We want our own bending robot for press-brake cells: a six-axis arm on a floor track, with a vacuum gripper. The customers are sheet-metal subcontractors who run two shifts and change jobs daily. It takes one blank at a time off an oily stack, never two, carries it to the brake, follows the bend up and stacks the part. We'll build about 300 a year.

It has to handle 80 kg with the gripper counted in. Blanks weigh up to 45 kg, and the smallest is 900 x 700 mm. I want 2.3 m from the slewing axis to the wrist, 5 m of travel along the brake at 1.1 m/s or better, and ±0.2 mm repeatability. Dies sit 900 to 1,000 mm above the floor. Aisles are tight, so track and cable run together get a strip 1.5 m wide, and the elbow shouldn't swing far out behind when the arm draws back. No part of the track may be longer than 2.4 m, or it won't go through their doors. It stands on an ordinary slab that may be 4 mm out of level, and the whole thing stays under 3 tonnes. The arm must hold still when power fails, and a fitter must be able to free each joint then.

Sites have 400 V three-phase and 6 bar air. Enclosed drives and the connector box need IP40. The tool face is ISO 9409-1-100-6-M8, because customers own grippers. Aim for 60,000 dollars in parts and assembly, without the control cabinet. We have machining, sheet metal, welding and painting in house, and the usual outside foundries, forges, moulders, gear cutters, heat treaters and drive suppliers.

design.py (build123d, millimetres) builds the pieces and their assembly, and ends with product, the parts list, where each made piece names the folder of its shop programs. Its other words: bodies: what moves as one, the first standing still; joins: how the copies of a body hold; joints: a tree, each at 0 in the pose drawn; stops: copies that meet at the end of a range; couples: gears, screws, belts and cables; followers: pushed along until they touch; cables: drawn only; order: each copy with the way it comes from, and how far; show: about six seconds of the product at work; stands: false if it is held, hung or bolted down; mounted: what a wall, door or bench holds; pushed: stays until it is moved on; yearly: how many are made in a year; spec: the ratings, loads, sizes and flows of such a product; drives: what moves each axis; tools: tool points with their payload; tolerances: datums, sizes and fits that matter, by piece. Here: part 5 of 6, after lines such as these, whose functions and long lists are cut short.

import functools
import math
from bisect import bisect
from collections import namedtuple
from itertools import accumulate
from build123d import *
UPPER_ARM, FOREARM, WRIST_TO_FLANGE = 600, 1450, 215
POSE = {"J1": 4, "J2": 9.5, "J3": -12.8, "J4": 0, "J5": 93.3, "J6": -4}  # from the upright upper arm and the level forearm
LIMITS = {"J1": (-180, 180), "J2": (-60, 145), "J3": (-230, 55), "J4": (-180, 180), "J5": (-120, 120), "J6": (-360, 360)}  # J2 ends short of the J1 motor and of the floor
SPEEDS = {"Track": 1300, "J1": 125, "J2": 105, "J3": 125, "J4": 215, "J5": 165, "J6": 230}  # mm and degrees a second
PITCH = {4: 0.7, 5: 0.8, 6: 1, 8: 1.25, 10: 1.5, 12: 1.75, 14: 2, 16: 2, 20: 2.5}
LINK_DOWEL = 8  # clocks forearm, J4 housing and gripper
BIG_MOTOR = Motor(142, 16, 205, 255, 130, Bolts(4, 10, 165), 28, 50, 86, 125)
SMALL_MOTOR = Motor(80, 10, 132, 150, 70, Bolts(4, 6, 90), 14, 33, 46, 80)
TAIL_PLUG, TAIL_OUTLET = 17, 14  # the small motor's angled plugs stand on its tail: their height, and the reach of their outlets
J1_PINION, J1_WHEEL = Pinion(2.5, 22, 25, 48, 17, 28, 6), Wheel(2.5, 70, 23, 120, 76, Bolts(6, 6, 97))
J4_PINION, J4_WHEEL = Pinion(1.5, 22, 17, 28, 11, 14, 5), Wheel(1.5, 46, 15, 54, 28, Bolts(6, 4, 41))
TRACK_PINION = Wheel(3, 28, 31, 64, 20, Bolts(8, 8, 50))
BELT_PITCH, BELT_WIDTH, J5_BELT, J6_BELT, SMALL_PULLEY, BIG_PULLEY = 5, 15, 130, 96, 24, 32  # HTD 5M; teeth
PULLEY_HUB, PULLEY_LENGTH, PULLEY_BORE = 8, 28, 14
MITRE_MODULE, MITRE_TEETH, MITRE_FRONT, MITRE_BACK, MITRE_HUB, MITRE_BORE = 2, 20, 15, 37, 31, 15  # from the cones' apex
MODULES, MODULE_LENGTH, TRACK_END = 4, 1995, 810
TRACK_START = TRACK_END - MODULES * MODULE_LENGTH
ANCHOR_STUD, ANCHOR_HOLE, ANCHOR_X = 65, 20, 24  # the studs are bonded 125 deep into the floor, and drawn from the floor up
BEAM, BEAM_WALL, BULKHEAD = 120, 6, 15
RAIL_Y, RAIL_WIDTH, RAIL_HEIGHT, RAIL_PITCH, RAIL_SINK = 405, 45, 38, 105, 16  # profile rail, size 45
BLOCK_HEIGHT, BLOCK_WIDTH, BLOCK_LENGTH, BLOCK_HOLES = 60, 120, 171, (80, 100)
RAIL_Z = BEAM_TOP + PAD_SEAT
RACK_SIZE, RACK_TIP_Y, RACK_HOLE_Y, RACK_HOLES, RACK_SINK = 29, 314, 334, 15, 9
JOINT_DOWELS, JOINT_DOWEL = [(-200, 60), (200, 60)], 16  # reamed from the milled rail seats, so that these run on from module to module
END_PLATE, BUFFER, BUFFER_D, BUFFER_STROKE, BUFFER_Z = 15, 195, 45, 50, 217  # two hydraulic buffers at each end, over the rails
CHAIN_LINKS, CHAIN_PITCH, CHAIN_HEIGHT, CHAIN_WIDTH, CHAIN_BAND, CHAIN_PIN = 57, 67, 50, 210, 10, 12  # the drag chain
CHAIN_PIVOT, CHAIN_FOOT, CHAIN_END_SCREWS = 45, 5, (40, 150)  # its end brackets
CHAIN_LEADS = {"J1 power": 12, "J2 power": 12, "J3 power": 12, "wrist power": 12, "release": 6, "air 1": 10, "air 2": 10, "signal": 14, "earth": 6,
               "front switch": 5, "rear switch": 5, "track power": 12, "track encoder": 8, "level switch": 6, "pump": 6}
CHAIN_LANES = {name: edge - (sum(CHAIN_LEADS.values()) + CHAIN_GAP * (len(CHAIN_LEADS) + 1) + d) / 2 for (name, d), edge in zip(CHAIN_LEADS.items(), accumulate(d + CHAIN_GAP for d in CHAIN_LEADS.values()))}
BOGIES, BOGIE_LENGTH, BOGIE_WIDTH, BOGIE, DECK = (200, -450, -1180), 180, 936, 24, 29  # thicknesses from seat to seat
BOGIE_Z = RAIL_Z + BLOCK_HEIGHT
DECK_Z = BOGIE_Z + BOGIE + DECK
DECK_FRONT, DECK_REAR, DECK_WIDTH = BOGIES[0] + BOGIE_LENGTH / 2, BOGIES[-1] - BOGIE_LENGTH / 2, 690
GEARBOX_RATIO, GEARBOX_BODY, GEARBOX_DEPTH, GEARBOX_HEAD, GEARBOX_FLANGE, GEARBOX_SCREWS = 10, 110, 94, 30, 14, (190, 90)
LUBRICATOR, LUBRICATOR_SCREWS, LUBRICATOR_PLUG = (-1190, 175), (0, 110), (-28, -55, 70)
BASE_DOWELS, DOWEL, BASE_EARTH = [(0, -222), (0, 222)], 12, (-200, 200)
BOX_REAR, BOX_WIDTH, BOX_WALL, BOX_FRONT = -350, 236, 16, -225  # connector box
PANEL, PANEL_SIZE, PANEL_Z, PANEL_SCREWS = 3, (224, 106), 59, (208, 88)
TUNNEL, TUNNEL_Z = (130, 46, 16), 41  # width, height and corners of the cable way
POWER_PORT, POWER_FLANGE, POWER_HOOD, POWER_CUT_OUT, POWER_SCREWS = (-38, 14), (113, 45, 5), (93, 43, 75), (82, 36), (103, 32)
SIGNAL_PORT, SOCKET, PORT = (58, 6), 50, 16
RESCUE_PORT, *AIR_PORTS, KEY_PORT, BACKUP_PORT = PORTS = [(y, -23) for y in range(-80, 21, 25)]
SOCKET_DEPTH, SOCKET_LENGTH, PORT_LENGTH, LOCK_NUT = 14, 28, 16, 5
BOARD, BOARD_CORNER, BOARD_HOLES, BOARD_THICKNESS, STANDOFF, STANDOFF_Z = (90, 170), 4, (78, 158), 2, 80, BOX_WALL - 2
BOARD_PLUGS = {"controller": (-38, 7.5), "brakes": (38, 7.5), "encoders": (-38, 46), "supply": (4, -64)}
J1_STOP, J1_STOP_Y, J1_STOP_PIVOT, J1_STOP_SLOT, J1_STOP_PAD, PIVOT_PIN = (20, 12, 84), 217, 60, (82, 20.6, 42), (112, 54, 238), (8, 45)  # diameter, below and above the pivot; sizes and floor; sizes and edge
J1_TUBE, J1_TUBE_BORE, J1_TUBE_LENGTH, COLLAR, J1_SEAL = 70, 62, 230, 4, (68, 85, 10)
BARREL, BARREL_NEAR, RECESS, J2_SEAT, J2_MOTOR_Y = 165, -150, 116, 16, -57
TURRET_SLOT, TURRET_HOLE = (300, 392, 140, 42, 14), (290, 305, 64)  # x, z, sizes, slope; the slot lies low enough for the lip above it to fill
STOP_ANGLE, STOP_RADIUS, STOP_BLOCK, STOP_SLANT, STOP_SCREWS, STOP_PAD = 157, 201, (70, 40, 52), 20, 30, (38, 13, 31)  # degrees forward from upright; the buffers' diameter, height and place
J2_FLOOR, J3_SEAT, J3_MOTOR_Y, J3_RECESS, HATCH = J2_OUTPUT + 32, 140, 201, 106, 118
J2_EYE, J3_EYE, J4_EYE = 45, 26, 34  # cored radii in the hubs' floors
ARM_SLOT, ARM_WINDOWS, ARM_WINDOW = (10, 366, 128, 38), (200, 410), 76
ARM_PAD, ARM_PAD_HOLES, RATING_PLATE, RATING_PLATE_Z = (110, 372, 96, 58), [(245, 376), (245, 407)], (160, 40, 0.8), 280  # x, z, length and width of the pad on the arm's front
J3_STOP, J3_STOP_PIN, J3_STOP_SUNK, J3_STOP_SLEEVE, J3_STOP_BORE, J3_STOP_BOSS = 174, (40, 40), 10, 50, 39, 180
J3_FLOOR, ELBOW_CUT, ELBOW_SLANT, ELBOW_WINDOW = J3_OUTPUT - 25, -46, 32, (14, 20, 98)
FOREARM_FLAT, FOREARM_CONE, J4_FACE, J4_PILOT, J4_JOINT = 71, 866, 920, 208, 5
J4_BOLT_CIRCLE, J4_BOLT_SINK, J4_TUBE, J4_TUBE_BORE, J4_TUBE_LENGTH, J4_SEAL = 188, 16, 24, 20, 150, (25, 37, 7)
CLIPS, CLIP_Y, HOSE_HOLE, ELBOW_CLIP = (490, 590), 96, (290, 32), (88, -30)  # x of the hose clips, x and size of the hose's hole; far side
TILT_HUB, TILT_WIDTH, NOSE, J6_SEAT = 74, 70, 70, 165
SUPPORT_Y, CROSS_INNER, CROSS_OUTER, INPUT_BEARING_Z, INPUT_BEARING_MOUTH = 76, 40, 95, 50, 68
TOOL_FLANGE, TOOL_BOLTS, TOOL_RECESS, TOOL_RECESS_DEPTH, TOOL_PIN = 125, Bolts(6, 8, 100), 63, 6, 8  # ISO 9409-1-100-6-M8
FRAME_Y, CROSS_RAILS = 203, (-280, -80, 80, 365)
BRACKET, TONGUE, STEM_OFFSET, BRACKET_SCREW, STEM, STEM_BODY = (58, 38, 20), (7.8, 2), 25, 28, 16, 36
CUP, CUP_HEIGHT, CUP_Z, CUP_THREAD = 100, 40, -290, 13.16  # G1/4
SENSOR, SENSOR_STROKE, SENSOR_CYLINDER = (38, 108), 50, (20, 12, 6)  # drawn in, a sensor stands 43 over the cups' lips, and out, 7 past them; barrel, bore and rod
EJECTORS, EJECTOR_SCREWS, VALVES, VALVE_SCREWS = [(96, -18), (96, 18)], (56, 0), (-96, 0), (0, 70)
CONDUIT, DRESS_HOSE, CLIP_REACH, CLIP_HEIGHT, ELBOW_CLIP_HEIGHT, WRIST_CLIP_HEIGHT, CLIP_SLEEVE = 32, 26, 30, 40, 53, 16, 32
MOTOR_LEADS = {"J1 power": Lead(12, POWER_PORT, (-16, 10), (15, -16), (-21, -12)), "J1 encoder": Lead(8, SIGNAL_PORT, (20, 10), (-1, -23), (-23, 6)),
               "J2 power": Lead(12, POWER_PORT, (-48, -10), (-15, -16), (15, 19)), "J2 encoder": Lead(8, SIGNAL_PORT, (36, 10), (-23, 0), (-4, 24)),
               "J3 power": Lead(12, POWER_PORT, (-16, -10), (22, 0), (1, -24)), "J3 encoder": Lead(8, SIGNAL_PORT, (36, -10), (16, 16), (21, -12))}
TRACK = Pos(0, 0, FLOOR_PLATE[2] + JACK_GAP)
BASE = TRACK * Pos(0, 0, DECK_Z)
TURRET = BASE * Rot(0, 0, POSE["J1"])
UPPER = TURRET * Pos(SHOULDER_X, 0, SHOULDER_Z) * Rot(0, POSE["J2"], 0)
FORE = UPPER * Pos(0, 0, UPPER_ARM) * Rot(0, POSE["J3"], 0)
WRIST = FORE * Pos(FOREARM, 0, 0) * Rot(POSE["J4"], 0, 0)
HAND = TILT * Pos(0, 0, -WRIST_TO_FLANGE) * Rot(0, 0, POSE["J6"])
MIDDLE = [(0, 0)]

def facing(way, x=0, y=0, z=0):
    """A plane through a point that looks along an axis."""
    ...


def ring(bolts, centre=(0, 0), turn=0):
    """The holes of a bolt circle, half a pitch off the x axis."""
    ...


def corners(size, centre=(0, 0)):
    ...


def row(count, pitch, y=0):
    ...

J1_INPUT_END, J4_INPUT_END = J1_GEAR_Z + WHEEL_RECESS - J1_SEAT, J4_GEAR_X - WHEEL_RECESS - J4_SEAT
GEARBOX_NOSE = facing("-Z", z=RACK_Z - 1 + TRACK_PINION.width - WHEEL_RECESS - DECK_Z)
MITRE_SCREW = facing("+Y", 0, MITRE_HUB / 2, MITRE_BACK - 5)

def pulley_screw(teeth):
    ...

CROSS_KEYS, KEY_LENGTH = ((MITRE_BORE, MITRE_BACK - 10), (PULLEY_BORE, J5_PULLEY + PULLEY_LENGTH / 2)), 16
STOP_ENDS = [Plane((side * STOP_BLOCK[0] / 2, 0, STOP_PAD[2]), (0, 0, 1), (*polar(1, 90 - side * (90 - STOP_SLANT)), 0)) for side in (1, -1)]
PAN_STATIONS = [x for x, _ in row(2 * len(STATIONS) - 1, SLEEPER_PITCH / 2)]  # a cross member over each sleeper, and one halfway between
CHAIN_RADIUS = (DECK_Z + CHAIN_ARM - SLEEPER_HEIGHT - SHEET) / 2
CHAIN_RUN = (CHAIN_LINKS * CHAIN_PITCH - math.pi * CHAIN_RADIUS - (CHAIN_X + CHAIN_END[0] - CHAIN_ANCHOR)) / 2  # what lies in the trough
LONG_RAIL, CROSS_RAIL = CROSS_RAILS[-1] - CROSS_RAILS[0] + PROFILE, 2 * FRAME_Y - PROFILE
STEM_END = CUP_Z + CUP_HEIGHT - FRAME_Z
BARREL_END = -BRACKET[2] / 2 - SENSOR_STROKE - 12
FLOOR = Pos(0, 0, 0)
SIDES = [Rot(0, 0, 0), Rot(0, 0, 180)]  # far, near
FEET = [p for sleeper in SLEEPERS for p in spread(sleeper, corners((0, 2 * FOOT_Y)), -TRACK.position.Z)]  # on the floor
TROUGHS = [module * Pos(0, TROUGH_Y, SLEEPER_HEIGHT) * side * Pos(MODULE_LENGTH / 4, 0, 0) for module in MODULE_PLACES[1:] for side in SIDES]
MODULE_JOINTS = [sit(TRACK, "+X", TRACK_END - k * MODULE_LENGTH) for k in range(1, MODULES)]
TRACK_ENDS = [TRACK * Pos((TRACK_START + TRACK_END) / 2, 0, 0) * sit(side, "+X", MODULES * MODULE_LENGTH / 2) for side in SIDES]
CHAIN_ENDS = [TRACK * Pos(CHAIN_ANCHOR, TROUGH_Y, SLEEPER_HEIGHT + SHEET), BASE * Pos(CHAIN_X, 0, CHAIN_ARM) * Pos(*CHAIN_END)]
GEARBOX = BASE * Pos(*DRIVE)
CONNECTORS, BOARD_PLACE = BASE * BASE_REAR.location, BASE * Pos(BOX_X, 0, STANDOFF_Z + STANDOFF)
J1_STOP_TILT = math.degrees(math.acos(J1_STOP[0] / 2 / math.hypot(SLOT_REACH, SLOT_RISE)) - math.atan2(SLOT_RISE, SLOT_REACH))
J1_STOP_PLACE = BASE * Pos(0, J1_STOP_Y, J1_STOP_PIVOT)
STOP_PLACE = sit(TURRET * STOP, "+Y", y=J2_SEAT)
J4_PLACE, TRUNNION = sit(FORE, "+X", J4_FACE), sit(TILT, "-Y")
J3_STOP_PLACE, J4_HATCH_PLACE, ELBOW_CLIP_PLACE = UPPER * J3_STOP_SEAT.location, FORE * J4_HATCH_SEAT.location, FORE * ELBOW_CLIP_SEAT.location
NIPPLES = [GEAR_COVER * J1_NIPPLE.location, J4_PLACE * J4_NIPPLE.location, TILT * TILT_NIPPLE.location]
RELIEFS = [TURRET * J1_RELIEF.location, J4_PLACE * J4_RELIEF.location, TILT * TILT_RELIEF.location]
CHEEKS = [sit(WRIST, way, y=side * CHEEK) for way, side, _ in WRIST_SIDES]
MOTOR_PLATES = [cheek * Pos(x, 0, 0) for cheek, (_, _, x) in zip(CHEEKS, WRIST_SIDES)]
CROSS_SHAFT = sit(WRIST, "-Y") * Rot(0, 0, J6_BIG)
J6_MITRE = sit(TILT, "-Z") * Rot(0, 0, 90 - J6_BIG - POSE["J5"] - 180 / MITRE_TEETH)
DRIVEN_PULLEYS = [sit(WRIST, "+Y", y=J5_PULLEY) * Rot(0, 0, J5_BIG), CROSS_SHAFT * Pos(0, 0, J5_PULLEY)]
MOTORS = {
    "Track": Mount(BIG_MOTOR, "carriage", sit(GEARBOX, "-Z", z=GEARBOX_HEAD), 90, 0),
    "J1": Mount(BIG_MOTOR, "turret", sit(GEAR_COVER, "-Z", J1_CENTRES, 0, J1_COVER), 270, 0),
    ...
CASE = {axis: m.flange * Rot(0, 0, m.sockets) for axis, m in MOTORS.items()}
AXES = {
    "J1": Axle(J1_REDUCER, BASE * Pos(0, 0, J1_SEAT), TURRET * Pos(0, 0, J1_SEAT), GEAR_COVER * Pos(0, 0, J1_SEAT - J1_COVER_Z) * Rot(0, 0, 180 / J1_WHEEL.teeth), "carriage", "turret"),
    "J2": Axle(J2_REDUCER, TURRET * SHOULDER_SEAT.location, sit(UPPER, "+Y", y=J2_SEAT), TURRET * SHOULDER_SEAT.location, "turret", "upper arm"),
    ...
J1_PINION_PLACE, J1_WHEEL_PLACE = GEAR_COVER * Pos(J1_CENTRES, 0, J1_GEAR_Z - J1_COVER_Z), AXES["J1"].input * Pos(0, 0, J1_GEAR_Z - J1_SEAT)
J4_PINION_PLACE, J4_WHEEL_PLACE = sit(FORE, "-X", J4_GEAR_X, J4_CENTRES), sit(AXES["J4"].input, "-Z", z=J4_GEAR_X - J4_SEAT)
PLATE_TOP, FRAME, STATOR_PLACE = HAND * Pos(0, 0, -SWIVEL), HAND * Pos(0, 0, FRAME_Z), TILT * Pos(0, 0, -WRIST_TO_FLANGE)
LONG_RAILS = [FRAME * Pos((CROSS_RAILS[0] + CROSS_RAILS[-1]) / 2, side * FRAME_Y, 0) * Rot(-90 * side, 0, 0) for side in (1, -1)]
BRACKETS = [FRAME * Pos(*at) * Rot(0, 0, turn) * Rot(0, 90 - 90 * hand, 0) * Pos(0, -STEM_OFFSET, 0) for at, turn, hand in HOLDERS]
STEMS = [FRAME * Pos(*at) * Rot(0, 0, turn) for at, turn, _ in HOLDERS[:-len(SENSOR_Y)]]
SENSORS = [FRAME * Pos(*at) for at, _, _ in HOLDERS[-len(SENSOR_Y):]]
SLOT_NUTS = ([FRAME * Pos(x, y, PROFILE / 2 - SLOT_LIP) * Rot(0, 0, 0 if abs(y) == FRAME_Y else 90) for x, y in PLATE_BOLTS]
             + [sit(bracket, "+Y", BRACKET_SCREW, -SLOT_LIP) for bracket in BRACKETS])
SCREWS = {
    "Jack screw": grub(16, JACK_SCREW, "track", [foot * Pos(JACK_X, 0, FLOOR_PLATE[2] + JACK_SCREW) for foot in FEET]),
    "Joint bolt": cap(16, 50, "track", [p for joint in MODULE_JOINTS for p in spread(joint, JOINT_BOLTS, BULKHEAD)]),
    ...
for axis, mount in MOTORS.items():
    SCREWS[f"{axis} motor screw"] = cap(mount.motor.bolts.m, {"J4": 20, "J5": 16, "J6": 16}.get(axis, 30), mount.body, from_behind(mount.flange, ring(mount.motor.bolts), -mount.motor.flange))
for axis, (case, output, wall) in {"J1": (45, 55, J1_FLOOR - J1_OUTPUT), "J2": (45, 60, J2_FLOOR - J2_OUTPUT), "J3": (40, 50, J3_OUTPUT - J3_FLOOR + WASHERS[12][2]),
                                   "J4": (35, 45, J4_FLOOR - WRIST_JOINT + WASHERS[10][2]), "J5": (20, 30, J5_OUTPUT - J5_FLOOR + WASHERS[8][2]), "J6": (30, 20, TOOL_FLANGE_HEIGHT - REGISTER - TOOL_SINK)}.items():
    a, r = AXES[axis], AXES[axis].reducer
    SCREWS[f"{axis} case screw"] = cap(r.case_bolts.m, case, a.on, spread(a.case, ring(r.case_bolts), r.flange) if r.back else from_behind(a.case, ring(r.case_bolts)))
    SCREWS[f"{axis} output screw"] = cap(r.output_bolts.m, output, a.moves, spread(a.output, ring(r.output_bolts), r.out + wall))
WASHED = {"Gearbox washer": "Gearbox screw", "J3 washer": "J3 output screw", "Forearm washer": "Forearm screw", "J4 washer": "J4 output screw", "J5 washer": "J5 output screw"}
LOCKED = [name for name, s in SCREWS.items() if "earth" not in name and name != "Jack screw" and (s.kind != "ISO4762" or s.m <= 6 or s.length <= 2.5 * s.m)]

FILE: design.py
# ================================================================ the product
YELLOW, PALE, BLACK, BRIGHT = "#f0a818 paint", "#dcdcd6 paint", "#18181a paint", "steel"
# The aluminium castings come from the foundry solution-treated and aged, to T6.
IRON, CAST_ALLOY, ALLOY, MILD, GEAR_STEEL, SHAFT_STEEL, SHEET_STEEL = "ductile iron", "aluminium A356", "aluminium 6061-T6", "mild steel S235", "case-hardening steel 16MnCr5", "steel C45", "steel DC01"
EFFICIENCY, OVERLOAD = 0.88, 2.5
TORQUE = {BIG_MOTOR: 26, SMALL_MOTOR: 4.2}  # N m
# what each gearbox or reducer bears, N m, rated and in starting and stopping: catalogue figures for units of these sizes
GEARING = {"Track": (320, 480), "J1": (1960, 4900), "J2": (4200, 10500), "J3": (2400, 6000), "J4": (490, 1225), "J5": (410, 1025), "J6": (280, 700)}
STAGE = {"J1": J1_WHEEL.teeth / J1_PINION.teeth, "J4": J4_WHEEL.teeth / J4_PINION.teeth, "J5": BIG_PULLEY / SMALL_PULLEY, "J6": BIG_PULLEY / SMALL_PULLEY}
TRAVEL = (TRACK_START + BUFFER - DECK_REAR, TRACK_END - BUFFER - DECK_FRONT)
FEED = math.pi * TRACK_PINION.module * TRACK_PINION.teeth / 360  # mm a degree


def title(name):
    return f"{name}, thread lock" if name in LOCKED else name


def copies(name, count=None):
    return [f"{title(name)}-{k + 1}" for k in range(count or len(SCREWS[WASHED.get(name, name)].places))]


def one(*names):
    return [f"{name}-1" for name in names]


def point(frame, x=0, y=0, z=0):
    return [round(v, 3) for v in (frame * Pos(x, y, z)).position]


def heading(frame, x=0, y=0, z=1):
    return [round(v, 5) + 0.0 for v in ((frame * Pos(x, y, z)).position - frame.position).normalized()]


def made(name, material, finish):
    return {name: {"folder": name.lower().replace(" ", "_"), "material": material, "finish": finish}}


def bought(name, sold_as, grams, finish=BRIGHT, material="steel", threads=(), **more):
    return {name: {"bought": sold_as, "grams": grams, "finish": finish, "material": material, **({"threads": list(threads)} if threads else {}), **more}}


def thread(d, start, end, pitch=None, male=False, plane=Plane.XY, at=MIDDLE):
    return [{"male": male, "d": d, "pitch": pitch or PITCH[d], "from": point(plane.location, x, y, start), "to": point(plane.location, x, y, end)} for x, y in at]


pieces = {}
for material, finish, names in (
        (MILD, PALE, ("Sleeper", "Beam", "Cross member", "Bulkhead", "Rail pad", "Rack ledge", "End plate", "Floor plate", "Floor pan", "Track cover", "Bogie", "Deck", "Chain arm")),
        (SHEET_STEEL, PALE, ("Cable trough", "End trough")),
        (IRON, YELLOW, ("Base", "Turret", "Upper arm")),
        (CAST_ALLOY, YELLOW, ("Elbow", "Forearm", "Wrist housing", "Side cover", "Tilt housing")),
        (ALLOY, YELLOW, ("J4 housing",)),
        (SHEET_STEEL, YELLOW, ("Connector plate", "Box lid", "Hatch cover", "Forearm cover", "Bay cover")),
        (MILD, YELLOW, ("Gear cover",)),
        (GEAR_STEEL, BRIGHT, ("Track pinion", "J1 pinion", "J1 wheel", "J4 pinion", "J4 wheel")),
        (SHAFT_STEEL, BRIGHT, ("Trunnion", "Cross shaft", "Tool flange", "J1 cable tube", "J4 cable tube")),
        (MILD, "blackened steel", ("Stop block", "J3 stop", "Motor plate", "Switch cam")),
        (SHAFT_STEEL, "blackened steel", ("J1 stop",)),
        (ALLOY, "aluminium", ("Bearing cap", "Cup bracket")),
        (ALLOY, "#34363c paint", ("Gripper plate",)),
        (ALLOY, BLACK, ("Hose guide",)),
        ("aluminium 6063-T6", "aluminium", ("Long rail", "Cross rail")),
        ("FR4", "green", ("Brake release board",))):
    for name in names:
        pieces |= made(name, material, finish)
pieces |= {title(name): {"bought": f"{s.kind} M{s.m}x{s.length}", "finish": YELLOW if name == "Forearm screw" else "zinc steel" if s.body in ("track", "hand") else "blackened steel"} for name, s in SCREWS.items()}
pieces |= {name: {"bought": sold_as} for name, sold_as in (
    ("Joint nut", "ISO4032 M16"), ("Anchor stud", f"ROD M16x{ANCHOR_STUD}"), ("Anchor washer", "ISO7089 M16"), ("Anchor nut", "ISO4032 M16"), ("Jack nut", "ISO4035 M16"), ("Stem nut", f"ISO4035 M{STEM}"),
    ("Base dowel", f"ISO2338 {DOWEL}x30"), ("Gear cover dowel", "ISO2338 8x24"), ("Joint dowel", f"ISO2338 {JOINT_DOWEL}x{2 * BULKHEAD}"), ("Link dowel", f"ISO2338 {LINK_DOWEL}x{2 * LINK_DOWEL}"),
    ("J1 stop pivot", f"ISO2338 {PIVOT_PIN[0]}x{PIVOT_PIN[1]}"), *((f"{axis} dowel", f"ISO2338 {a.reducer.dowel}x{2 * a.reducer.dowel}") for axis, a in AXES.items()),
    ("Input bearing outer ring", "BEARING 6204"), ("Input bearing inner ring", "BEARING 6204"))}
pieces |= {name: {"bought": f"ISO7089 M{SCREWS[under].m}", **({"finish": YELLOW} if name == "Forearm washer" else {})} for name, under in WASHED.items()}
for axis, mount in MOTORS.items():
    m, big = mount.motor, mount.motor is BIG_MOTOR
    sold_as = f"AC servo motor {m.frame} frame, {TORQUE[m]} N m, 3000 rpm rated and 4500 at most, 400 V, with 24 V holding brake {40 if big else 5} N m and multi-turn absolute encoder"
    pieces |= bought(f"{axis} motor", sold_as, 15000 if big else 2900, BLACK, "aluminium") | bought(f"{axis} motor rotor", sold_as, 5000 if big else 1000)
# grams of case, output and input: estimates for sealed, grease-filled units of these sizes
for axis, grams, finish in (("J1", (16000, 32000, 9000), BLACK), ("J2", (13500, 35500, 1800), BLACK), ("J3", (9500, 20500, 1400), BLACK),
                            ("J4", (4800, 6500, 1300), YELLOW), ("J5", (1700, 2900, 170), BLACK), ("J6", (1600, 2400, 600), BLACK)):
    r = AXES[axis].reducer
    sold_as = f"cycloidal reducer {r.outside}, ratio {r.ratio}, {GEARING[axis][0]} N m rated and {GEARING[axis][1]} in starting, with main bearings and seals" + ", hollow" * (axis in ("J1", "J4"))
    wheel_seat = {"J1": (facing("+Z", z=J1_INPUT_END), J1_WHEEL.bolts), "J4": (facing("-Z", z=J4_INPUT_END), J4_WHEEL.bolts)}.get(axis)
    pieces |= bought(f"{axis} reducer case", sold_as, grams[0], finish)
    pieces |= bought(f"{axis} reducer output", sold_as, grams[1], threads=thread(r.output_bolts.m, r.out, r.out - 2.25 * r.output_bolts.m, at=ring(r.output_bolts)))
    pieces |= bought(f"{axis} reducer input", sold_as, grams[2], threads=wheel_seat and thread(wheel_seat[1].m, 0, -2.5 * wheel_seat[1].m, plane=wheel_seat[0], at=ring(wheel_seat[1])))
    pieces |= bought(f"{axis} reducer seal", sold_as, r.body // 8, "black rubber", "rubber FKM") | bought(f"{axis} reducer O-ring", sold_as, r.body // 40, "black rubber", "rubber NBR")
GEARBOX_NAME, SUPPORT_NAME = f"planetary gearbox {GEARBOX_BODY} with flange output, ratio {GEARBOX_RATIO}, {GEARING['Track'][0]} N m rated and {GEARING['Track'][1]} in starting", "thin section bearing 80 x 100 x 10, radial, 15 kN, clearance C3"
CROSS_NAME = "sealed ball bearing 6202, 15 x 35 x 11, 7.8 kN, clearance C3"
CHAIN_NAME = f"energy chain {CHAIN_HEIGHT} x {CHAIN_WIDTH}, bend radius 125, {CHAIN_LINKS} links of {CHAIN_PITCH}, with end brackets and strain relief combs"
SWIVEL_NAME = "rotary feed-through for ISO 9409-1-100-6-M8, two air ways of 10 bar and ten slip rings of 24 V 2 A"
SENSOR_NAME = f"double-sheet sensor 24 V on a single-acting air cylinder {SENSOR_CYLINDER[1]} x {SENSOR_STROKE}, M16 neck"
for piece in (
        bought("Guide rail", f"profile rail size {RAIL_WIDTH}, {MODULES * MODULE_LENGTH - 2} long in butted lengths of 2400 at most, hardened and ground", 82600),
        bought("Guide block", f"flanged ball guide block for profile rail size {RAIL_WIDTH}, 78 kN, with wipers", 2800, threads=thread(12, BLOCK_HEIGHT, BLOCK_HEIGHT - 22, at=corners(BLOCK_HOLES))),
        bought("Rack", f"rack module {TRACK_PINION.module}, {RACK_SIZE} x {RACK_SIZE}, induction hardened and ground, in butted lengths of 2400 at most", 38200, "blackened steel"),
        bought("Track buffer", f"hydraulic shock absorber {BUFFER_D}, stroke {BUFFER_STROKE}, 740 J, M16 stud", 1400, "blackened steel", threads=thread(16, 0, -END_PLATE, male=True)),
        bought("Over-travel switch", "inductive safety switch 40 x 40, range 15, 24 V, with M12 plug", 220, "black plastic", "PBT-GF30"),
        bought("J2 buffer", f"stop buffer {STOP_PAD[0]} x {STOP_PAD[1]}, 90 Shore A, M6 stud", 25, "black rubber", "polyurethane rubber", thread(6, 0, -6, male=True)),
        bought("J3 buffer", f"buffer sleeve {J3_STOP_SLEEVE} x {J3_STOP_BORE} x {J3_STOP_PIN[1] - J3_STOP_SUNK}, 90 Shore A", 26, "black rubber", "polyurethane rubber"),
        bought("Grease nipple", "grease nipple DIN 71412 A M6", 3, "zinc steel", threads=thread(6, 0, -5.5, male=True)),
        bought("Relief valve", "grease relief valve M8, 0.3 bar", 6, "brass", "brass", thread(8, 0, -7, male=True)),
        bought("J1 tube seal", "radial shaft seal DIN 3760 A {} x {} x {}".format(*J1_SEAL), 22, "black rubber", "rubber FKM"),
        bought("J4 tube seal", "radial shaft seal DIN 3760 A {} x {} x {}".format(*J4_SEAL), 6, "black rubber", "rubber FKM"),
        bought("Drag chain upper run", CHAIN_NAME, 7200, "black plastic", "PA6-GF30"),
        bought("Drag chain lower run", CHAIN_NAME, 1100, "black plastic", "PA6-GF30"),
        bought("Rating plate", "self-adhesive rating plate {} x {}".format(*RATING_PLATE), 14, "aluminium", "aluminium"),
        bought("Base grommet", "split cable entry insert 130 x 46, pierced to suit", 120, "black rubber", "rubber NBR"),
        bought("Turret grommet", "split cable grommet 65, pierced to suit", 45, "black rubber", "rubber EPDM"),
        bought("Arm grommet", f"split cable grommet {ARM_WINDOW}, pierced to suit", 95, "black rubber", "rubber EPDM"),
        bought("Wrist grommet", f"split cable grommet {2 * J4_EYE}, pierced to suit", 42, "black rubber", "rubber NBR"),
        bought("Hose grommet", f"split cable grommet {HOSE_HOLE[1]} x {DRESS_HOSE}", 8, "black rubber", "rubber EPDM"),
        bought("Track gearbox case", GEARBOX_NAME, 6500, "grey paint", threads=thread(10, GEARBOX_HEAD, GEARBOX_HEAD - 20, at=ring(BIG_MOTOR.bolts))),
        bought("Track gearbox input", GEARBOX_NAME, 800),
        bought("Track gearbox output", GEARBOX_NAME, 2200, threads=thread(TRACK_PINION.bolts.m, 0, -2.5 * TRACK_PINION.bolts.m, plane=GEARBOX_NOSE, at=ring(TRACK_PINION.bolts))),
        bought("Lubricator", "grease pump 24 V 18 W with 0.5 l tank", 2600, "#8c8c90 paint", "aluminium"),
        bought("Standoff", f"hexagon standoff M4 x {STANDOFF}, male and female", 20, "brass", "brass", thread(4, 0, -7, male=True) + thread(4, STANDOFF, STANDOFF - 10)),
        bought("Button membrane", "self-adhesive silicone key strip, seven keys at 20 mm, translucent", 10, "clear", "silicone"),
        bought("Base diamond pin", f"relieved locating pin {DOWEL} x 30, shank r6, hardened and ground", 24),
        bought("Gear cover diamond pin", "relieved locating pin 8 x 24, shank r6, hardened and ground", 8),
        bought("Tool pin", f"relieved locating pin {TOOL_PIN} x 16, shank r6, hardened and ground", 5),
        bought("Power socket", "keyed modular connector size 16B, housing and hood, 690 V, ten poles of 40 A, twelve of 16 A and seventeen of 10 A, with a leading earth, IP65", 620, "grey paint", "aluminium"),
        bought("Signal socket", "keyed circular connector M50, 61 poles and screen, panel socket with its plug, 60 V 5 A a pole, IP65", 380, "nickel", "brass", thread(SOCKET, 0, -SOCKET_DEPTH, 1.5, True)),
        bought("Rescue socket", "keyed M12 power panel socket with cap, M16 x 1.5, 63 V 12 A", 30, "nickel", "brass", thread(PORT, 0, -SOCKET_DEPTH, 1.5, True)),
        bought("Backup socket", "keyed five-pole M12 panel socket with its plug for two cables, M16 x 1.5, 60 V 4 A", 30, "nickel", "brass", thread(PORT, 0, -SOCKET_DEPTH, 1.5, True)),
        bought("Key switch", "key switch M16 x 1.5, cabinet - off - battery, 24 V 5 A, key free only when off", 40, "nickel", "brass", thread(PORT, 0, -SOCKET_DEPTH, 1.5, True)),
        bought("Socket nut", "lock nut M50 x 1.5", 28, "nickel", "brass", thread(SOCKET, 0, LOCK_NUT, 1.5)),
        bought("Air union", "push-in bulkhead union M16 x 1.5, for 10 mm tube", 30, "nickel", "brass", thread(PORT, 0, -SOCKET_DEPTH, 1.5, True)),
        bought("Port nut", "lock nut M16 x 1.5", 5, "nickel", "brass", thread(PORT, 0, LOCK_NUT, 1.5)),
        bought("Hose clip", f"rubber-lined stand-off pipe clip {DRESS_HOSE}", 40, "zinc steel"),
        bought("Wrist clip", f"rubber-lined P-clip {DRESS_HOSE} with distance sleeve", 40, "zinc steel"),
        bought("Conduit clip", f"rubber-lined stand-off pipe clip {CONDUIT}", 60, "zinc steel"),
        bought("Motor pulley", f"timing pulley HTD 5M, {SMALL_PULLEY} teeth, flanged, for {BELT_WIDTH} wide, bore {PULLEY_BORE} with keyway", 60, "aluminium", "aluminium", thread(5, 0, PULLEY_BORE / 2 - pulley_screw(SMALL_PULLEY).origin.Y, plane=pulley_screw(SMALL_PULLEY))),
        bought("Driven pulley", f"timing pulley HTD 5M, {BIG_PULLEY} teeth, no flanges, for {BELT_WIDTH} wide, bore {PULLEY_BORE} with keyway", 125, "aluminium", "aluminium", thread(5, 0, PULLEY_BORE / 2 - pulley_screw(BIG_PULLEY).origin.Y, plane=pulley_screw(BIG_PULLEY))),
        bought("J5 belt", f"timing belt round-tooth 5 mm, {BELT_WIDTH} wide, endless, {J5_BELT} teeth", 38, "black rubber", "rubber CR", flexible=True),
        bought("J6 belt", f"timing belt round-tooth 5 mm, {BELT_WIDTH} wide, endless, {J6_BELT} teeth", 28, "black rubber", "rubber CR", flexible=True),
        bought("Cross bearing outer ring", CROSS_NAME, 32),
        bought("Cross bearing inner ring", CROSS_NAME, 13),
        bought("Support bearing outer ring", SUPPORT_NAME, 105),
        bought("Support bearing inner ring", SUPPORT_NAME, 50),
        bought("Support ring", "support ring DIN 988 15 x 21 x 3", 4),
        bought("Key", f"parallel key DIN 6885 A 5 x 5 x {KEY_LENGTH}", 3),
        bought("Mitre gear", f"mitre gear module {MITRE_MODULE}, {MITRE_TEETH} teeth, hardened, bore {MITRE_BORE} with keyway", 115, threads=thread(5, 0, (MITRE_BORE - MITRE_HUB) / 2, plane=MITRE_SCREW)),
        bought("Slot nut", "slide-in slot stone for 40 x 40 profile, M8", 12.6, "zinc steel", threads=thread(8, 1.2, -6.4)),
        bought("Cup stem", "spring plunger for suction cups, M16, G1/4, stroke 40", 140, "nickel", "brass",
               thread(STEM, BRACKET[2] / 2 + 20, -STEM_BODY, male=True) + thread(CUP_THREAD, STEM_END, STEM_END + 11, 1.337) + thread(10, BRACKET[2] / 2 + 20, BRACKET[2] / 2 + 10, 1)),
        bought("Suction cup", f"bellows suction cup {CUP}, for oily sheet, G1/4", 70, "#3446c8 rubber", "rubber NBR", thread(CUP_THREAD, 0, 9, 1.337, True)),
        bought("Elbow fitting", "swivel push-in elbow M10 x 1, for 6 mm tube", 16, "nickel", "brass", thread(10, 0, -7, 1, True)),
        bought("Sensor cylinder", SENSOR_NAME, 150, "stainless steel", "stainless steel", thread(STEM, BRACKET[2] / 2 + 16, -BRACKET[2] / 2, male=True)),
        bought("Sheet sensor", SENSOR_NAME, 430, "stainless steel", "stainless steel"),
        bought("Swivel rotor", SWIVEL_NAME, 2600, "aluminium", "aluminium"),
        bought("Swivel stator", SWIVEL_NAME, 900, "aluminium", "aluminium"),
        bought("Ejector", "compact vacuum ejector 6 bar, 120 l/min, with check valve, blow-off port and 24 V vacuum switch", 190, "black plastic", "aluminium"),
        bought("Valve block", "four 3/2 solenoid valves 24 V 1 W on a sub-base, with sensor inputs", 480, "#c8c8c8 plastic", "aluminium"),
        bought("Manifold", "vacuum distributor, six push-in outlets for 6 mm tube", 170, "aluminium", "aluminium")):
    pieces |= piece

# ---------------------------------------------------------------- what moves as one
bodies = {
    "track": one("Rack"),
    "carriage": [*copies("Guide block", 2 * len(BOGIES)), *copies("Bogie", len(BOGIES)), *copies("Over-travel switch", 2), *copies("Standoff", 4), *copies("Air union", 2), *copies("Port nut", len(PORTS)), "Drag chain upper run-1",
                 *one("Deck", "Track gearbox case", "Lubricator", "Chain arm", "Base", "J1 stop pivot", "Brake release board", "Connector plate", "Base grommet", "Box lid", "Button membrane", "Base dowel", "Base diamond pin"),
                 *one("Power socket", "Signal socket", "Socket nut", "Rescue socket", "Backup socket", "Key switch")],
    "J1 stop": one("J1 stop"),
    "track pinion": one("Track gearbox output", "Track pinion"),
    "Track rotor": one("Track gearbox input"),
    "turret": [*one("Turret", "Gear cover", "J1 cable tube", "Stop block", "Gear cover dowel", "Gear cover diamond pin", "Turret grommet", "Grease nipple", "Relief valve"), *copies("J2 buffer", 2)],
    "J1 input": one("J1 reducer input", "J1 wheel", "J1 tube seal"),
    "J1 rotor": one("J1 pinion"),
    "upper arm": [*one("Upper arm", "Rating plate", "Hatch cover", "J3 stop", "J3 buffer"), *copies("Arm grommet", 2)],
    "J2 rotor": one("J2 reducer input"),
    "forearm": [*one("Elbow", "Forearm", "Forearm cover", "J4 housing", "J4 cable tube", "Conduit clip", "Hose grommet"), "Grease nipple-2", "Relief valve-2", *copies("Hose clip", len(CLIPS)), *copies("Link dowel", 2)],
    "J3 rotor": one("J3 reducer input"),
    "J4 input": one("J4 reducer input", "J4 wheel", "J4 tube seal"),
    "J4 rotor": one("J4 pinion"),
    "wrist": [*one("Wrist housing", "Wrist grommet", "Bay cover", "J5 belt", "J6 belt", "Hose guide", "Bearing cap", "Support bearing outer ring"), *copies("Motor plate", 2), *copies("Side cover", 2), *copies("Wrist clip", 2)],
    "J5 input": one("J5 reducer input", "Driven pulley"),
    "J5 rotor": ["Motor pulley-1"],
    "tilt": [*one("Tilt housing", "Trunnion", "Support bearing inner ring", "Input bearing outer ring", "Swivel stator"), "Grease nipple-3", "Relief valve-3", *copies("Cross bearing outer ring", 2)],
    "cross shaft": [*one("Cross shaft", "Support ring", "Mitre gear"), "Driven pulley-2", *copies("Key", 2), *copies("Cross bearing inner ring", 2)],
    "J6 input": ["J6 reducer input-1", "Mitre gear-2", "Input bearing inner ring-1"],
    "J6 rotor": ["Motor pulley-2"],
    "hand": [*one("Tool flange", "Tool pin", "Swivel rotor", "Gripper plate", "Valve block"), "Link dowel-3", *copies("Cross rail", len(CROSS_RAILS)), *copies("Slot nut", len(SLOT_NUTS)), *copies("Cup bracket", len(BRACKETS)), *copies("Stem nut", len(BRACKETS)),
             *(copy for name in ("Long rail", "Sensor cylinder", "Ejector", "Manifold") for copy in copies(name, 2)), *(copy for name in ("Cup stem", "Suction cup", "Elbow fitting") for copy in copies(name, len(STEMS)))],
    "sensor 1": ["Sheet sensor-1"],
    "sensor 2": ["Sheet sensor-2"],
}
for name, s in SCREWS.items():
    bodies[s.body] += copies(name)
for name, under in WASHED.items():
    bodies[SCREWS[under].body] += copies(name)
for axis, mount in MOTORS.items():
    bodies[mount.body] += one(f"{axis} motor")
    bodies[f"{axis} rotor"] += one(f"{axis} motor rotor")
for axis, a in AXES.items():
    bodies[a.on] += one(f"{axis} reducer case", f"{axis} reducer seal", f"{axis} reducer O-ring")
    bodies[a.moves] += one(f"{axis} reducer output", f"{axis} dowel")

joins = [[f"{name}-{count * k + i + 1}", f"Beam-{2 * k + side}", "weld"] for k in range(MODULES) for name, count in (("Sleeper", 3), ("Cross member", len(PAN_STATIONS)), ("Bulkhead", 2)) for i in range(count) for side in (1, 2)]
joins += [[f"Rail pad-{k + 1}", f"Beam-{k + 1}", "weld"] for k in range(2 * MODULES)] + [[f"Rack ledge-{k + 1}", f"Beam-{2 * k + 1}", "weld"] for k in range(MODULES)]
joins += [[*one(f"{name} {pin}", seat), "press"] for name, seat in (("Base", "Deck"), ("Gear cover", "Turret")) for pin in ("dowel", "diamond pin")] + [[*one("Button membrane", "Box lid"), "glue"]]
joins += [[f"Cross bearing {ring_name} ring-{k}", seat, "press"] for k in (1, 2) for ring_name, seat in (("inner", "Cross shaft-1"), ("outer", "Trunnion-1"))]

joins += [[*one(a, b), "press"] for a, b in (("J1 cable tube", "Gear cover"), ("J4 cable tube", "J4 housing"), ("Tool pin", "Tool flange"), ("Support bearing inner ring", "Trunnion"),
                                             ("Support bearing outer ring", "Bearing cap"), ("Input bearing inner ring", "J6 reducer input"), ("J1 stop pivot", "Base"), ("J1 tube seal", "J1 reducer input"), ("J4 tube seal", "J4 reducer input"),
                                             ("J3 buffer", "J3 stop"), ("Base grommet", "Base"), ("Turret grommet", "Turret"), ("Hose grommet", "Forearm"), ("Wrist grommet", "Wrist housing"))]
joins += [[grommet, "Upper arm-1", "press"] for grommet in copies("Arm grommet", 2)]
# A reducer is closed behind its output, so its dowel is an h8 pin that slides in with retaining compound; the link's blind slot shuts it in.
joins += [[*one(f"{axis} dowel", f"{axis} reducer output"), "glue"] for axis in AXES] + [[pin, seat, "press"] for pin, seat in zip(copies("Link dowel", 3), one("Elbow", "Forearm", "Swivel rotor"))]
joins += [[f"Joint dowel-{2 * k + i}", f"Bulkhead-{2 * k + 2}", "press"] for k in range(MODULES - 1) for i in (1, 2)]
# The 6204 slides into its blind seat with retaining compound. Gear cover, trunnion, motor flanges and reducer outputs go on with flange sealant.
joins += [[*one("Input bearing outer ring", "Tilt housing"), "glue"], [*one("Rating plate", "Upper arm"), "glue"]]


def hinge(name, on, frame, moves=None, axis=(0, 0, 1)):
    limits = {"range": [round(v - POSE[name], 1) for v in LIMITS[name]]} if name in LIMITS else {}
    return {"name": name, "type": "hinge", "on": on, "moves": moves or name, "at": point(frame), "axis": heading(frame, *axis), **limits}


joints = [
    {"name": "Track", "type": "slide", "on": "track", "moves": "carriage", "at": point(TRACK, 0, RAIL_Y, RAIL_Z + RAIL_HEIGHT / 2), "axis": [1, 0, 0], "range": list(TRAVEL)},
    hinge("J1", "carriage", AXES["J1"].case, "turret"),
    hinge("J2", "turret", UPPER * Pos(0, J2_SEAT, 0), "upper arm", (0, 1, 0)),
    hinge("J3", "upper arm", FORE * Pos(0, J3_SEAT, 0), "forearm", (0, 1, 0)),
    hinge("J4", "forearm", AXES["J4"].case, "wrist"),
    hinge("J5", "wrist", WRIST, "tilt", (0, 1, 0)),
    hinge("J6", "tilt", HAND * Pos(0, 0, WRIST_TO_FLANGE - J6_SEAT), "hand"),
    hinge("track pinion", "carriage", GEARBOX),
    hinge("J1 input", "turret", AXES["J1"].input),
    hinge("J4 input", "forearm", AXES["J4"].input),
    hinge("J5 input", "wrist", DRIVEN_PULLEYS[0]),
    hinge("cross shaft", "tilt", CROSS_SHAFT * Pos(0, 0, CROSS_INNER)),
    hinge("J6 input", "tilt", AXES["J6"].input),
    *(hinge(f"{axis} rotor", mount.body, mount.flange) for axis, mount in MOTORS.items()),
    {**hinge("J1 stop", "carriage", J1_STOP_PLACE, axis=(0, -1, 0)), "range": [0, round(2 * J1_STOP_TILT, 1)]},
    *({"name": f"sensor {k}", "type": "slide", "on": "hand", "moves": f"sensor {k}", "at": point(place, z=BARREL_END), "axis": heading(place, z=-1), "range": [0, SENSOR_STROKE]} for k, place in enumerate(SENSORS, 1)),
]
# The track's switches cut the drives 27 before the buffers, and the controller's limits lie short of the switches. Each pair of buffers takes 1,480 J; the loaded carriage brings 1,080.
stops = [{"joint": "Track", "at": TRAVEL[1], "between": ["Bogie-1", "Track buffer-1"]}, {"joint": "Track", "at": TRAVEL[0], "between": [f"Bogie-{len(BOGIES)}", "Track buffer-3"]},
         *({"joint": "J1 stop", "at": at, "between": one("J1 stop", "Base")} for at in (0, round(2 * J1_STOP_TILT, 1))),
         *({"joint": f"sensor {k}", "at": at, "between": [f"Sheet sensor-{k}", f"Sensor cylinder-{k}"]} for k in (1, 2) for at in (0, SENSOR_STROKE))]
couples = [
    {"follows": "track pinion", "drive": "Track", "ratio": round(1 / FEED, 5), "between": one("Track pinion", "Rack")},
    {"follows": "Track rotor", "drive": "track pinion", "ratio": -GEARBOX_RATIO, "between": one("Track gearbox input", "Track gearbox output"), "unit": True},
    *({"follows": f"{axis} {'rotor' if axis in ('J2', 'J3') else 'input'}", "drive": axis, "ratio": a.reducer.ratio * (-1 if axis in ("J3", "J6") else 1),
       "between": one(f"{axis} reducer input", f"{axis} reducer output"), "unit": True} for axis, a in AXES.items()),
    {"follows": "J1 rotor", "drive": "J1 input", "ratio": STAGE["J1"], "between": one("J1 pinion", "J1 wheel")},
    {"follows": "J4 rotor", "drive": "J4 input", "ratio": -STAGE["J4"], "between": one("J4 pinion", "J4 wheel")},
    {"follows": "J5 rotor", "drive": "J5 input", "between": ["Motor pulley-1", "Driven pulley-1"], "belt": "J5 belt-1"},
    {"follows": "cross shaft", "drive": "J6 input", "ratio": -1, "between": copies("Mitre gear", 2)},
    {"follows": "J6 rotor", "drive": "cross shaft", "between": ["Motor pulley-2", "Driven pulley-2"], "belt": "J6 belt-1"},  # this motor also turns with J5, 4 to 3
]


def drive(axis):
    """The lesser of what the motor gives and the gearing bears; the controller limits the torque to it. At its full speed the fastest motor, J4's, turns at 4,270 rpm."""
    ratio, lever = (GEARBOX_RATIO, TRACK_PINION.module * TRACK_PINION.teeth / 2000) if axis == "Track" else (AXES[axis].reducer.ratio * STAGE.get(axis, 1), 1)
    given = TORQUE[MOTORS[axis].motor] * ratio * EFFICIENCY
    rated, peak = (int(min(torque, borne) / lever) for torque, borne in zip((given, OVERLOAD * given), GEARING[axis]))
    return {"joint": axis, "by": one(f"{axis} motor", f"{axis} motor rotor"), "rated": rated, "peak": peak, "speed": SPEEDS[axis], "brake": True, **({"with": "J5"} if axis == "J6" else {})}


# 6 bar on each sensor's piston, less the return spring
drives = [drive(axis) for axis in MOTORS] + [{"joint": f"sensor {k}", "by": [f"Sensor cylinder-{k}", f"Sheet sensor-{k}"], "rated": 55, "peak": 55, "speed": 200} for k in (1, 2)]


# ---------------------------------------------------------------- order of assembly
def put(names, frame=FLOOR, way=(0, 0, 1), travel=400):
    return [{"put": one(names) if isinstance(names, str) else names, "from": heading(frame, *way), "travel": travel}]


def singly(names, places, way=(0, 0, 1), travel=400):
    """One step for each way that the copies come from."""
    ways = {}
    for name, place in zip(names, places):
        ways.setdefault(tuple(heading(place, *way)), []).append(name)
    return [{"put": group, "from": list(direction), "travel": travel} for direction, group in ways.items()]


def fasten(name, which=slice(None), travel=None):
    return singly(copies(name)[which], SCREWS[name].places[which], travel=travel or SCREWS[name].length + 5)


def group(name, first, steps, frame, way=(0, 0, 1), travel=400):
    return [{"group": name, "steps": [{"put": first}, *steps]}, *put([f"@{name}"], frame, way, travel)]


def motor_parts(axis):
    return one(f"{axis} motor", f"{axis} motor rotor")


def reducer_parts(axis):
    return one(*(f"{axis} reducer {part}" for part in ("case", "output", "input", "seal", "O-ring")))


BACK = (0, 0, -1)


def module_steps(k):
    part = lambda name, count: copies(name, count * MODULES)[count * k:count * (k + 1)]
    steps = put(part("Beam", 2)) + put(part("Cross member", len(PAN_STATIONS))) + put(part("Bulkhead", 2)) + put(part("Rail pad", 2)) + put(part("Rack ledge", 1))
    steps += fasten("Jack screw", slice(6 * k, 6 * k + 6))
    return group(f"module {k + 1}", part("Sleeper", 3), steps, FLOOR)


def washed(name, frame, way=(0, 0, 1)):
    """Washers, then their screws."""
    return put(copies(name), frame, way, 20) + fasten(WASHED[name])


def switched_bogie(k, bogie):
    return group(f"bogie {bogie}", [f"Bogie-{bogie}"], put([f"Over-travel switch-{k + 1}"], way=BACK, travel=20) + fasten("Switch screw", slice(2 * k, 2 * k + 2)), FLOOR)


def geared_motor(axis):
    pinion_place = {"J1": J1_PINION_PLACE, "J4": J4_PINION_PLACE}[axis]
    return group(f"{axis} drive", motor_parts(axis), put(f"{axis} pinion", pinion_place, BACK, 60) + fasten(f"{axis} pinion set screw"), MOTORS[axis].flange, BACK) + fasten(f"{axis} motor screw")


def wrist_motor(axis, k):
    place = MOTOR_PLATES[k]
    steps = put([f"Motor plate-{k + 1}"], place, travel=60) + fasten(f"{axis} motor screw") + put([f"Motor pulley-{k + 1}"], place, travel=60) + fasten(f"{axis} motor pulley set screw")
    return group(f"{axis} drive", motor_parts(axis), steps, place) + fasten("Motor plate screw", slice(4 * k, 4 * k + 4))


def belt_drive(axis, k):
    return put([f"Driven pulley-{k + 1}"], CHEEKS[k], travel=60) + fasten(f"{axis} pulley set screw") + put(f"{axis} belt", CHEEKS[k], travel=60)


def bearing(name, k=1):
    return [f"{name} bearing outer ring-{k}", f"{name} bearing inner ring-{k}"]


def slot_nuts(way):
    """Slid in from the ends of the rails that run this way, the furthest first."""
    along = Vector(*heading(HAND, *way))
    nuts = sorted((place.position.dot(along), k) for k, place in enumerate(SLOT_NUTS) if abs(along.dot(Vector(*heading(place, 1, 0, 0)))) > 0.5)
    return [step for _, k in nuts for step in put([f"Slot nut-{k + 1}"], HAND, way, LONG_RAIL)]


def one_by_one(name):
    return [step for k in range(len(SCREWS[name].places)) for step in fasten(name, slice(k, k + 1))]


def lowered_in(name, frame):
    """Screws that come down between two rails, and then go in along their axis."""
    s = SCREWS[name]
    return [{"put": [copy], "path": [[(s.length + s.m + 5) * v for v in heading(place)], [80 * v for v in heading(frame)]]} for copy, place in zip(copies(name), s.places)]


order = [
    *put(copies("Floor plate", len(FEET))), *put(copies("Anchor stud", len(FEET))), *(step for k in range(MODULES) for step in module_steps(k)),
    # the modules are levelled on their jack screws until the dowels go in
    *put(copies("Joint dowel", len(MODULE_JOINTS) * len(JOINT_DOWELS)), way=(1, 0, 0), travel=40), *fasten("Joint bolt"), *put(copies("Joint nut", len(SCREWS["Joint bolt"].places)), way=(-1, 0, 0), travel=30),
    *(step for name in ("Jack nut", "Anchor washer", "Anchor nut") for step in put(copies(name, len(FEET)), travel=40)),
    *put(copies("Floor pan", MODULES)), *fasten("Pan screw"), *put(copies("Switch cam", 2)), *fasten("Switch cam screw"), *put(copies("Guide rail", 2)), *fasten("Rail screw"), *put("Rack"), *fasten("Rack screw"),
    *put(copies("Guide block", 2 * len(BOGIES)), way=(1, 0, 0), travel=2100), *switched_bogie(0, 1), *put(["Bogie-2"]), *switched_bogie(1, 3), *fasten("Block screw"), *put("Deck"), *fasten("Deck screw"),
    *singly(copies("End plate", 2), TRACK_ENDS), *fasten("End plate screw"), *singly(copies("Track buffer", 4), [end for end in TRACK_ENDS for _ in SIDES], BACK, 20),
    *put(copies("Track cover", 2 * MODULES)), *fasten("Track cover screw"), *put(copies("Cable trough", len(TROUGHS)) + one("End trough")), *fasten("Trough screw"), *fasten("Track earth screw"),
    *group("track gearbox", one("Track gearbox case", "Track gearbox input", "Track gearbox output"), put("Track pinion", way=BACK, travel=60) + fasten("Track pinion screw"), FLOOR), *washed("Gearbox washer", FLOOR),
    *put(motor_parts("Track")), *fasten("Track motor screw"), *put("Lubricator"), *fasten("Lubricator screw"), *put("Chain arm"), *fasten("Chain arm screw"),
    *put(one("Drag chain lower run", "Drag chain upper run")), {"put": copies("Fixed chain end screw"), "path": [[0, 0, 120], [0, -400, 0]]}, *fasten("Moving chain end screw"),
    *put(one("Base dowel", "Base diamond pin")), *put("Base"), *fasten("Base bolt"), *fasten("Base earth screw"), {"put": one("Base grommet"), "path": [[-40, 0, 0], [0, 0, 200]]},
    *put("J1 stop", J1_STOP_PLACE * Rot(0, J1_STOP_TILT, 0), travel=150), *put("J1 stop pivot", way=(0, 1, 0), travel=60),
    *put(copies("Standoff", 4)), *put("Brake release board"), *fasten("Board screw"),
    *group("connectors", one("Connector plate"), put(one("Power socket", "Signal socket", "Rescue socket", "Backup socket", "Key switch") + copies("Air union", 2), CONNECTORS, travel=40)
           + fasten("Power socket screw") + put(one("Socket nut") + copies("Port nut", len(PORTS)), CONNECTORS, BACK, 40), CONNECTORS, travel=60),
    *fasten("Connector plate screw"), *group("lid", one("Box lid"), put("Button membrane", way=BACK, travel=20), FLOOR), *fasten("Lid screw"),
    *put(reducer_parts("J1")), *fasten("J1 case screw"), *put(one("J1 dowel", "J1 tube seal")),
    # turret, elbow, forearm and tool flange get their pins under the press, before they hang on a reducer's bearings
    *group("turret", one("Turret"), put(one("Gear cover dowel", "Gear cover diamond pin")), FLOOR), *fasten("J1 output screw"), *put("J1 wheel"), *fasten("J1 wheel screw"),
    *group("gear cover", one("Gear cover"), put("J1 cable tube"), FLOOR), *fasten("Gear cover screw"), *geared_motor("J1"),
    *put(reducer_parts("J2"), AXES["J2"].case), *fasten("J2 case screw"), *put(motor_parts("J2"), MOTORS["J2"].flange, BACK), *fasten("J2 motor screw"),
    *put("Stop block", STOP_PLACE), *fasten("Stop block screw"), *singly(copies("J2 buffer", 2), [STOP_PLACE * end.location for end in STOP_ENDS], travel=15),
    *put("J2 dowel", AXES["J2"].case, travel=40), *put("Upper arm", AXES["J2"].case), *fasten("J2 output screw"), *put("Rating plate", AXES["J3"].case, travel=20), *put("Hatch cover", AXES["J2"].case), *fasten("Hatch screw"),
    *put(reducer_parts("J3"), AXES["J3"].case), *fasten("J3 case screw"), *put(motor_parts("J3"), MOTORS["J3"].flange, BACK), *fasten("J3 motor screw"),
    *put("J3 stop", J3_STOP_PLACE), *fasten("J3 stop screw"), *put("J3 buffer", J3_STOP_PLACE),
    *put("J3 dowel", AXES["J3"].case, travel=40), *group("elbow", one("Elbow"), put("Link dowel", J4_PLACE, travel=40), AXES["J3"].case), *washed("J3 washer", AXES["J3"].case), *put("Conduit clip", ELBOW_CLIP_PLACE), *fasten("Conduit clip screw"),
    *group("forearm", one("Forearm"), put(["Link dowel-2"], J4_PLACE, travel=40), J4_PLACE), *(step for ring_washer in copies("Forearm washer") for step in put([ring_washer], J4_PLACE, travel=50)), *one_by_one("Forearm screw"), *put(copies("Hose clip", len(CLIPS)), FORE, (0, 1, 0)), *fasten("Hose clip screw"),
    *group("J4 housing", one("J4 housing"), put("J4 cable tube", J4_PLACE) + geared_motor("J4"), J4_PLACE), *fasten("J4 housing screw"),
    *group("J4 reducer", reducer_parts("J4"), put("J4 wheel", J4_WHEEL_PLACE, travel=40) + fasten("J4 wheel screw"), J4_PLACE), *fasten("J4 case screw"),
    *put(one("J4 dowel", "J4 tube seal"), J4_PLACE, travel=60), *put("Wrist housing", J4_PLACE), *washed("J4 washer", J4_PLACE), *put("Wrist grommet", J4_PLACE), *put("Bay cover", J4_PLACE), *fasten("Bay cover screw"), *wrist_motor("J5", 0), *wrist_motor("J6", 1),
    *put("Tilt housing", J4_PLACE), *group("J5 reducer", reducer_parts("J5"), put("J5 dowel", CHEEKS[1], travel=20), CHEEKS[0]), *fasten("J5 case screw"), *washed("J5 washer", CHEEKS[1]),
    *group("trunnion", one("Cross shaft"),
           put(bearing("Cross"), TRUNNION, travel=100) + put("Trunnion", TRUNNION, travel=100) + put(bearing("Cross", 2), TRUNNION, travel=60) + put("Support ring", TRUNNION, travel=60)
           + put(copies("Key", 2), CROSS_SHAFT, (1, 0, 0), 60) + put("Mitre gear", TRUNNION, BACK, 60) + fasten("Cross shaft set screw"), TRUNNION), *fasten("Trunnion screw"),
    # the cap takes its bearing first; a sleeve through the cap's eye then presses the inner ring onto the trunnion
    *group("bearing cap", one("Bearing cap"), put(bearing("Support"), TRUNNION, BACK, 20), TRUNNION), *fasten("Bearing cap screw"), *belt_drive("J5", 0), *belt_drive("J6", 1),
    *singly(copies("Side cover", 2), CHEEKS), *fasten("Side cover screw"), *put(copies("Wrist clip", 2), CHEEKS[0], travel=40), *fasten("Wrist clip screw"), *put("Hose guide", WRIST, BACK), *fasten("Hose guide screw"),
    *group("J6 reducer", reducer_parts("J6"), put(bearing("Input"), J6_MITRE, BACK, 80) + put(["Mitre gear-2"], J6_MITRE, BACK, 60) + fasten("J6 mitre set screw"), J6_MITRE), *fasten("J6 case screw"),
    # each grommet is split and goes in round its cables; the harness outside base and wrist is pulled now
    *put("Turret grommet", TURRET, (0, -1, 0), 40), *put(copies("Arm grommet", 2), UPPER, (0, 1, 0), 40), *put("Hose grommet", J4_HATCH_PLACE, travel=40),
    *put("Forearm cover", J4_HATCH_PLACE), *fasten("Forearm cover screw"), *singly(copies("Grease nipple", len(NIPPLES)) + copies("Relief valve", len(RELIEFS)), NIPPLES + RELIEFS, travel=20),
    *put("J6 dowel", HAND, BACK, 20), *group("tool flange", one("Tool flange"), put("Tool pin", HAND, BACK), HAND, BACK), *fasten("J6 output screw"),
    *group("gripper", copies("Cross rail", len(CROSS_RAILS)),
           slot_nuts((0, 1, 0)) + singly(copies("Long rail", 2), LONG_RAILS) + slot_nuts((1, 0, 0)) + fasten("Frame screw")
           + singly(copies("Cup bracket", len(BRACKETS)), BRACKETS, (0, 1, 0), 40) + lowered_in("Bracket screw", HAND) + put("Gripper plate", HAND) + fasten("Gripper plate screw")
           + put(copies("Cup stem", len(STEMS)) + copies("Sensor cylinder", 2) + copies("Sheet sensor", 2), HAND, BACK) + put(copies("Stem nut", len(BRACKETS)), HAND)
           + put(copies("Suction cup", len(STEMS)), HAND, BACK) + put(copies("Elbow fitting", len(STEMS)), HAND)
           + put([*copies("Ejector", 2), *copies("Manifold", 2), "Valve block-1"], HAND) + fasten("Ejector screw") + fasten("Valve screw") + fasten("Manifold screw")
           + group("swivel", one("Swivel rotor", "Swivel stator"), put(["Link dowel-3"], HAND, BACK, 20), HAND), HAND, BACK, 200),
    *fasten("Tool screw"), *fasten("Torque arm screw"),
]


# ---------------------------------------------------------------- cables and hoses
def cable(d, finish, *legs):
    """Legs are (body, frame, corners); each corner is rounded as widely as its neighbours allow, or to its fourth number."""
    owners, corner, widest = zip(*[(body, Vector(*point(frame, *p[:3])), p[3] if len(p) > 3 else 20 * d) for body, frame, points in legs for p in points])
    runs = [b - a for a, b in zip(corner, corner[1:])]
    bend = [0, *(math.tan(math.radians(a.get_angle(b)) / 2) + 1e-3 for a, b in zip(runs, runs[1:])), 0]
    room = [run.length / (a + b) for run, a, b in zip(runs, bend, bend[1:])]
    marks = [(owners[0], corner[0], runs[0])]
    for k in range(1, len(runs)):
        reach = min(room[k - 1], room[k], widest[k]) * bend[k]
        marks += [(owners[k], corner[k] + run.normalized() * side * reach, run) for side, run in ((-1, runs[k - 1]), (1, runs[k]))]
    marks.append((owners[-1], corner[-1], runs[-1]))
    marks = [m for m, after in zip(marks, marks[1:]) if (m[1] - after[1]).length > 2] + marks[-1:]
    return {"d": d, "finish": finish, "through": [[body, [round(v, 1) for v in p], [round(v, 3) for v in way.normalized()]] for body, p, way in marks]}


def plug(axis, side, lead):
    """The last leg of a motor's power (side 1) or encoder cable: square into its socket."""
    m = MOTORS[axis].motor
    mouth, z = (0.97 * m.frame / 2, -(m.body + m.length) / 2) if m is BIG_MOTOR else (TAIL_OUTLET, -m.length - TAIL_PLUG / 2)
    return MOTORS[axis].body, CASE[axis], [(mouth + out, side * 0.28 * m.frame / 2, z) for out in (lead, 0)]


def drag_chain(name, finish, *legs):
    """From the comb in the trough, in its lane through the chain and the comb on the chain arm, and round onto the deck."""
    y = CHAIN_LANES[name]
    fixed, moving = (end * Pos(0, y, CHAIN_HEIGHT / 2) for end in CHAIN_ENDS)
    loop, turn = -CHAIN_PIVOT - CHAIN_RUN - CHAIN_RADIUS, 160 - y
    return cable(CHAIN_LEADS[name], finish, ("track", fixed, [(150, 0, 0), (0, 0, 0)]), ("carriage", fixed, [(loop, 0, 0, CHAIN_RADIUS), (loop, 0, 2 * CHAIN_RADIUS, CHAIN_RADIUS)]),
                 ("carriage", moving, [(turn, 0, 0, turn - 50), (turn, 260 - 1.3 * y, 0)]), *legs)


def to_port(name, port, out):
    """From the chain to a plug on the connector plate."""
    x, y, z = -565 - CHAIN_LANES[name], port[0], PANEL_Z - port[1]
    return drag_chain(name, RUBBER, ("carriage", BASE, [(x, -420 - 0.3 * CHAIN_LANES[name], 31), (x, y, z), (BOX_REAR - PANEL - out, y, z)]))


def to_board(d, name, *points):
    """From the back of a socket to a plug under the brake release board."""
    return cable(d, RUBBER, ("carriage", BASE, points), ("carriage", BOARD_PLACE, [(*BOARD_PLUGS[name], -50), (*BOARD_PLUGS[name], -12)]))


def behind(port, y=0, z=0, x=0):
    """A place on the back of a socket or union."""
    return BOX_REAR - PANEL + SOCKET_DEPTH + x, port[0] + y, PANEL_Z - port[1] + z


def up_the_tube(lead):
    """From a socket's back through the base's grommet and the J1 tube to the turret's hole. J1 twists the metre between the two grommets."""
    (y, z), (a, b), (u, v) = lead.tunnel, lead.tube, lead.hole
    start = behind(lead.port, *((0, 0) if lead.port in AIR_PORTS else ((y - lead.port[0]) / 2, 0.7 * z)))
    return (("carriage", BASE, [start, (-310, *start[1:]), (BOX_FRONT - 35, y, TUNNEL_Z + z, 40), (BOX_FRONT + 70, y, TUNNEL_Z + z, 80), (a, b, TUNNEL_Z + z, 42)]),
            ("turret", TURRET, [(a, b, 392 - a, 38), (180, b - 18, 343 - a / 4), (HOLE_X + u, u - 20, HOLE_Z + v, 45)]))


def out_of_turret(name, points, *legs):
    """A motor's cable; outside the turret's hole it keeps its place in the bundle."""
    lead = MOTOR_LEADS[name]
    return cable(lead.d, WHITE, *up_the_tube(lead), ("turret", TURRET * Pos(lead.hole[0], 0, lead.hole[1]), points), *legs)


def through_forearm(a, b):
    return "forearm", FORE, [(*ELBOW_JUNCTION[:1], ELBOW_JUNCTION[1] + a, b), (260, a, b), (J4_FACE - 260, a, b)]


def to_valves(d, finish, k, *legs):
    """From a sheet sensor along the near rail to the valve block's rear."""
    x, y = VALVES[0] - 65 - 6 * k, 12 - FRAME_Y + 6 * k
    return cable(d, finish, *legs, ("hand", PLATE_TOP, [(CROSS_RAILS[-1] - 20, y, 14), (140, y, 14), (x, y, 14, 20), (x, 8 * k - 30, 8), (VALVES[0] - 35, 8 * k - 30, 8)]))


def grease_line(k, *points):
    """From the pump through the deck's window, and on under the bogies."""
    y = LUBRICATOR[1] - 35 + 7 * k
    return cable(4, TUBE, ("carriage", BASE, [(LUBRICATOR[0] + 48, y, 40), (LUBRICATOR[0] + 90, y, 40), (-960, y - 110, 40), (-960, y - 110, GREASE_Z), *points]))


WHITE, RUBBER, TUBE, EARTH = "white plastic", "black rubber", "#d8d8d0 plastic", "#8cb428 plastic"
ELBOW_JUNCTION, HOLE_X, HOLE_Z, TURRET_JUNCTION = (120, J3_FLOOR - 2 - ELBOW_CLIP_HEIGHT, 0), *TURRET_HOLE[:2], -85
UNDER_SHOULDER, GREASE_Z, SWITCH_Z = [(HOLE_X, -250, HOLE_Z, 95), (520, -250, 235), (585, -60, 175)], BOGIE_Z - DECK_Z - 9, BOGIE_Z - DECK_Z - 32
LOWER_WINDOW, UPPER_WINDOW = (UPPER * Pos(0, 0, z) for z in ARM_WINDOWS)
BLOCK_ENDS = [(x + way * BLOCK_LENGTH / 2, way, side) for x, way in zip(BOGIES, (-1, -1, 1)) for side in (1, -1)]
# Electrics; the controller's cabinet is left out. It holds the main switch and the fuses; its stop button and the track's two switches drop the drives' contactor and the brake rail.
#   400 V servo rail, one amplifier an axis: track and J1 to J3 16 A rated, 40 A peak (4 x 2.5 mm2, poles of 40 A); J4 to J6 3 A, 8 A peak (0.5 mm2, poles of 16 A). The fourth core earths each motor's link.
#   24 V 8 A brake rail: one output an axis, through the brake release board and on in each motor's power cable; the track's brake is fed straight, through a diode that keeps its release current off this rail. A 33 V suppressor lies across each coil.
#   24 V 5 A release rail, which no stop drops, or a battery on the rescue socket: the key switch gives one or the other to the board's buttons, one for each brake; the track's goes on through the backup socket.
#   5 V 1 A encoder rail: one serial input an axis, in each motor's encoder cable; the board's 3.6 V cell keeps the turns counted, the track's through the backup socket.
#   24 V 2 A I/O rail: lubricator and over-travel switches in the drag chain; valves, vacuum switches and sheet sensors in the dress hose and through the swivel, with two lines of 6 bar air.
#   Earth: a 10 mm2 lead each to the track's frame and to the base, on bare seats.
cables = [
    *(to_port(name, (POWER_PORT[0] + y, POWER_PORT[1]), POWER_HOOD[2]) for name, (y, _) in zip(CHAIN_LEADS, row(5, 17))),
    *(to_port(f"air {k}", port, PORT_LENGTH) for k, port in enumerate(AIR_PORTS, 1)),
    to_port("signal", SIGNAL_PORT, SOCKET_LENGTH),
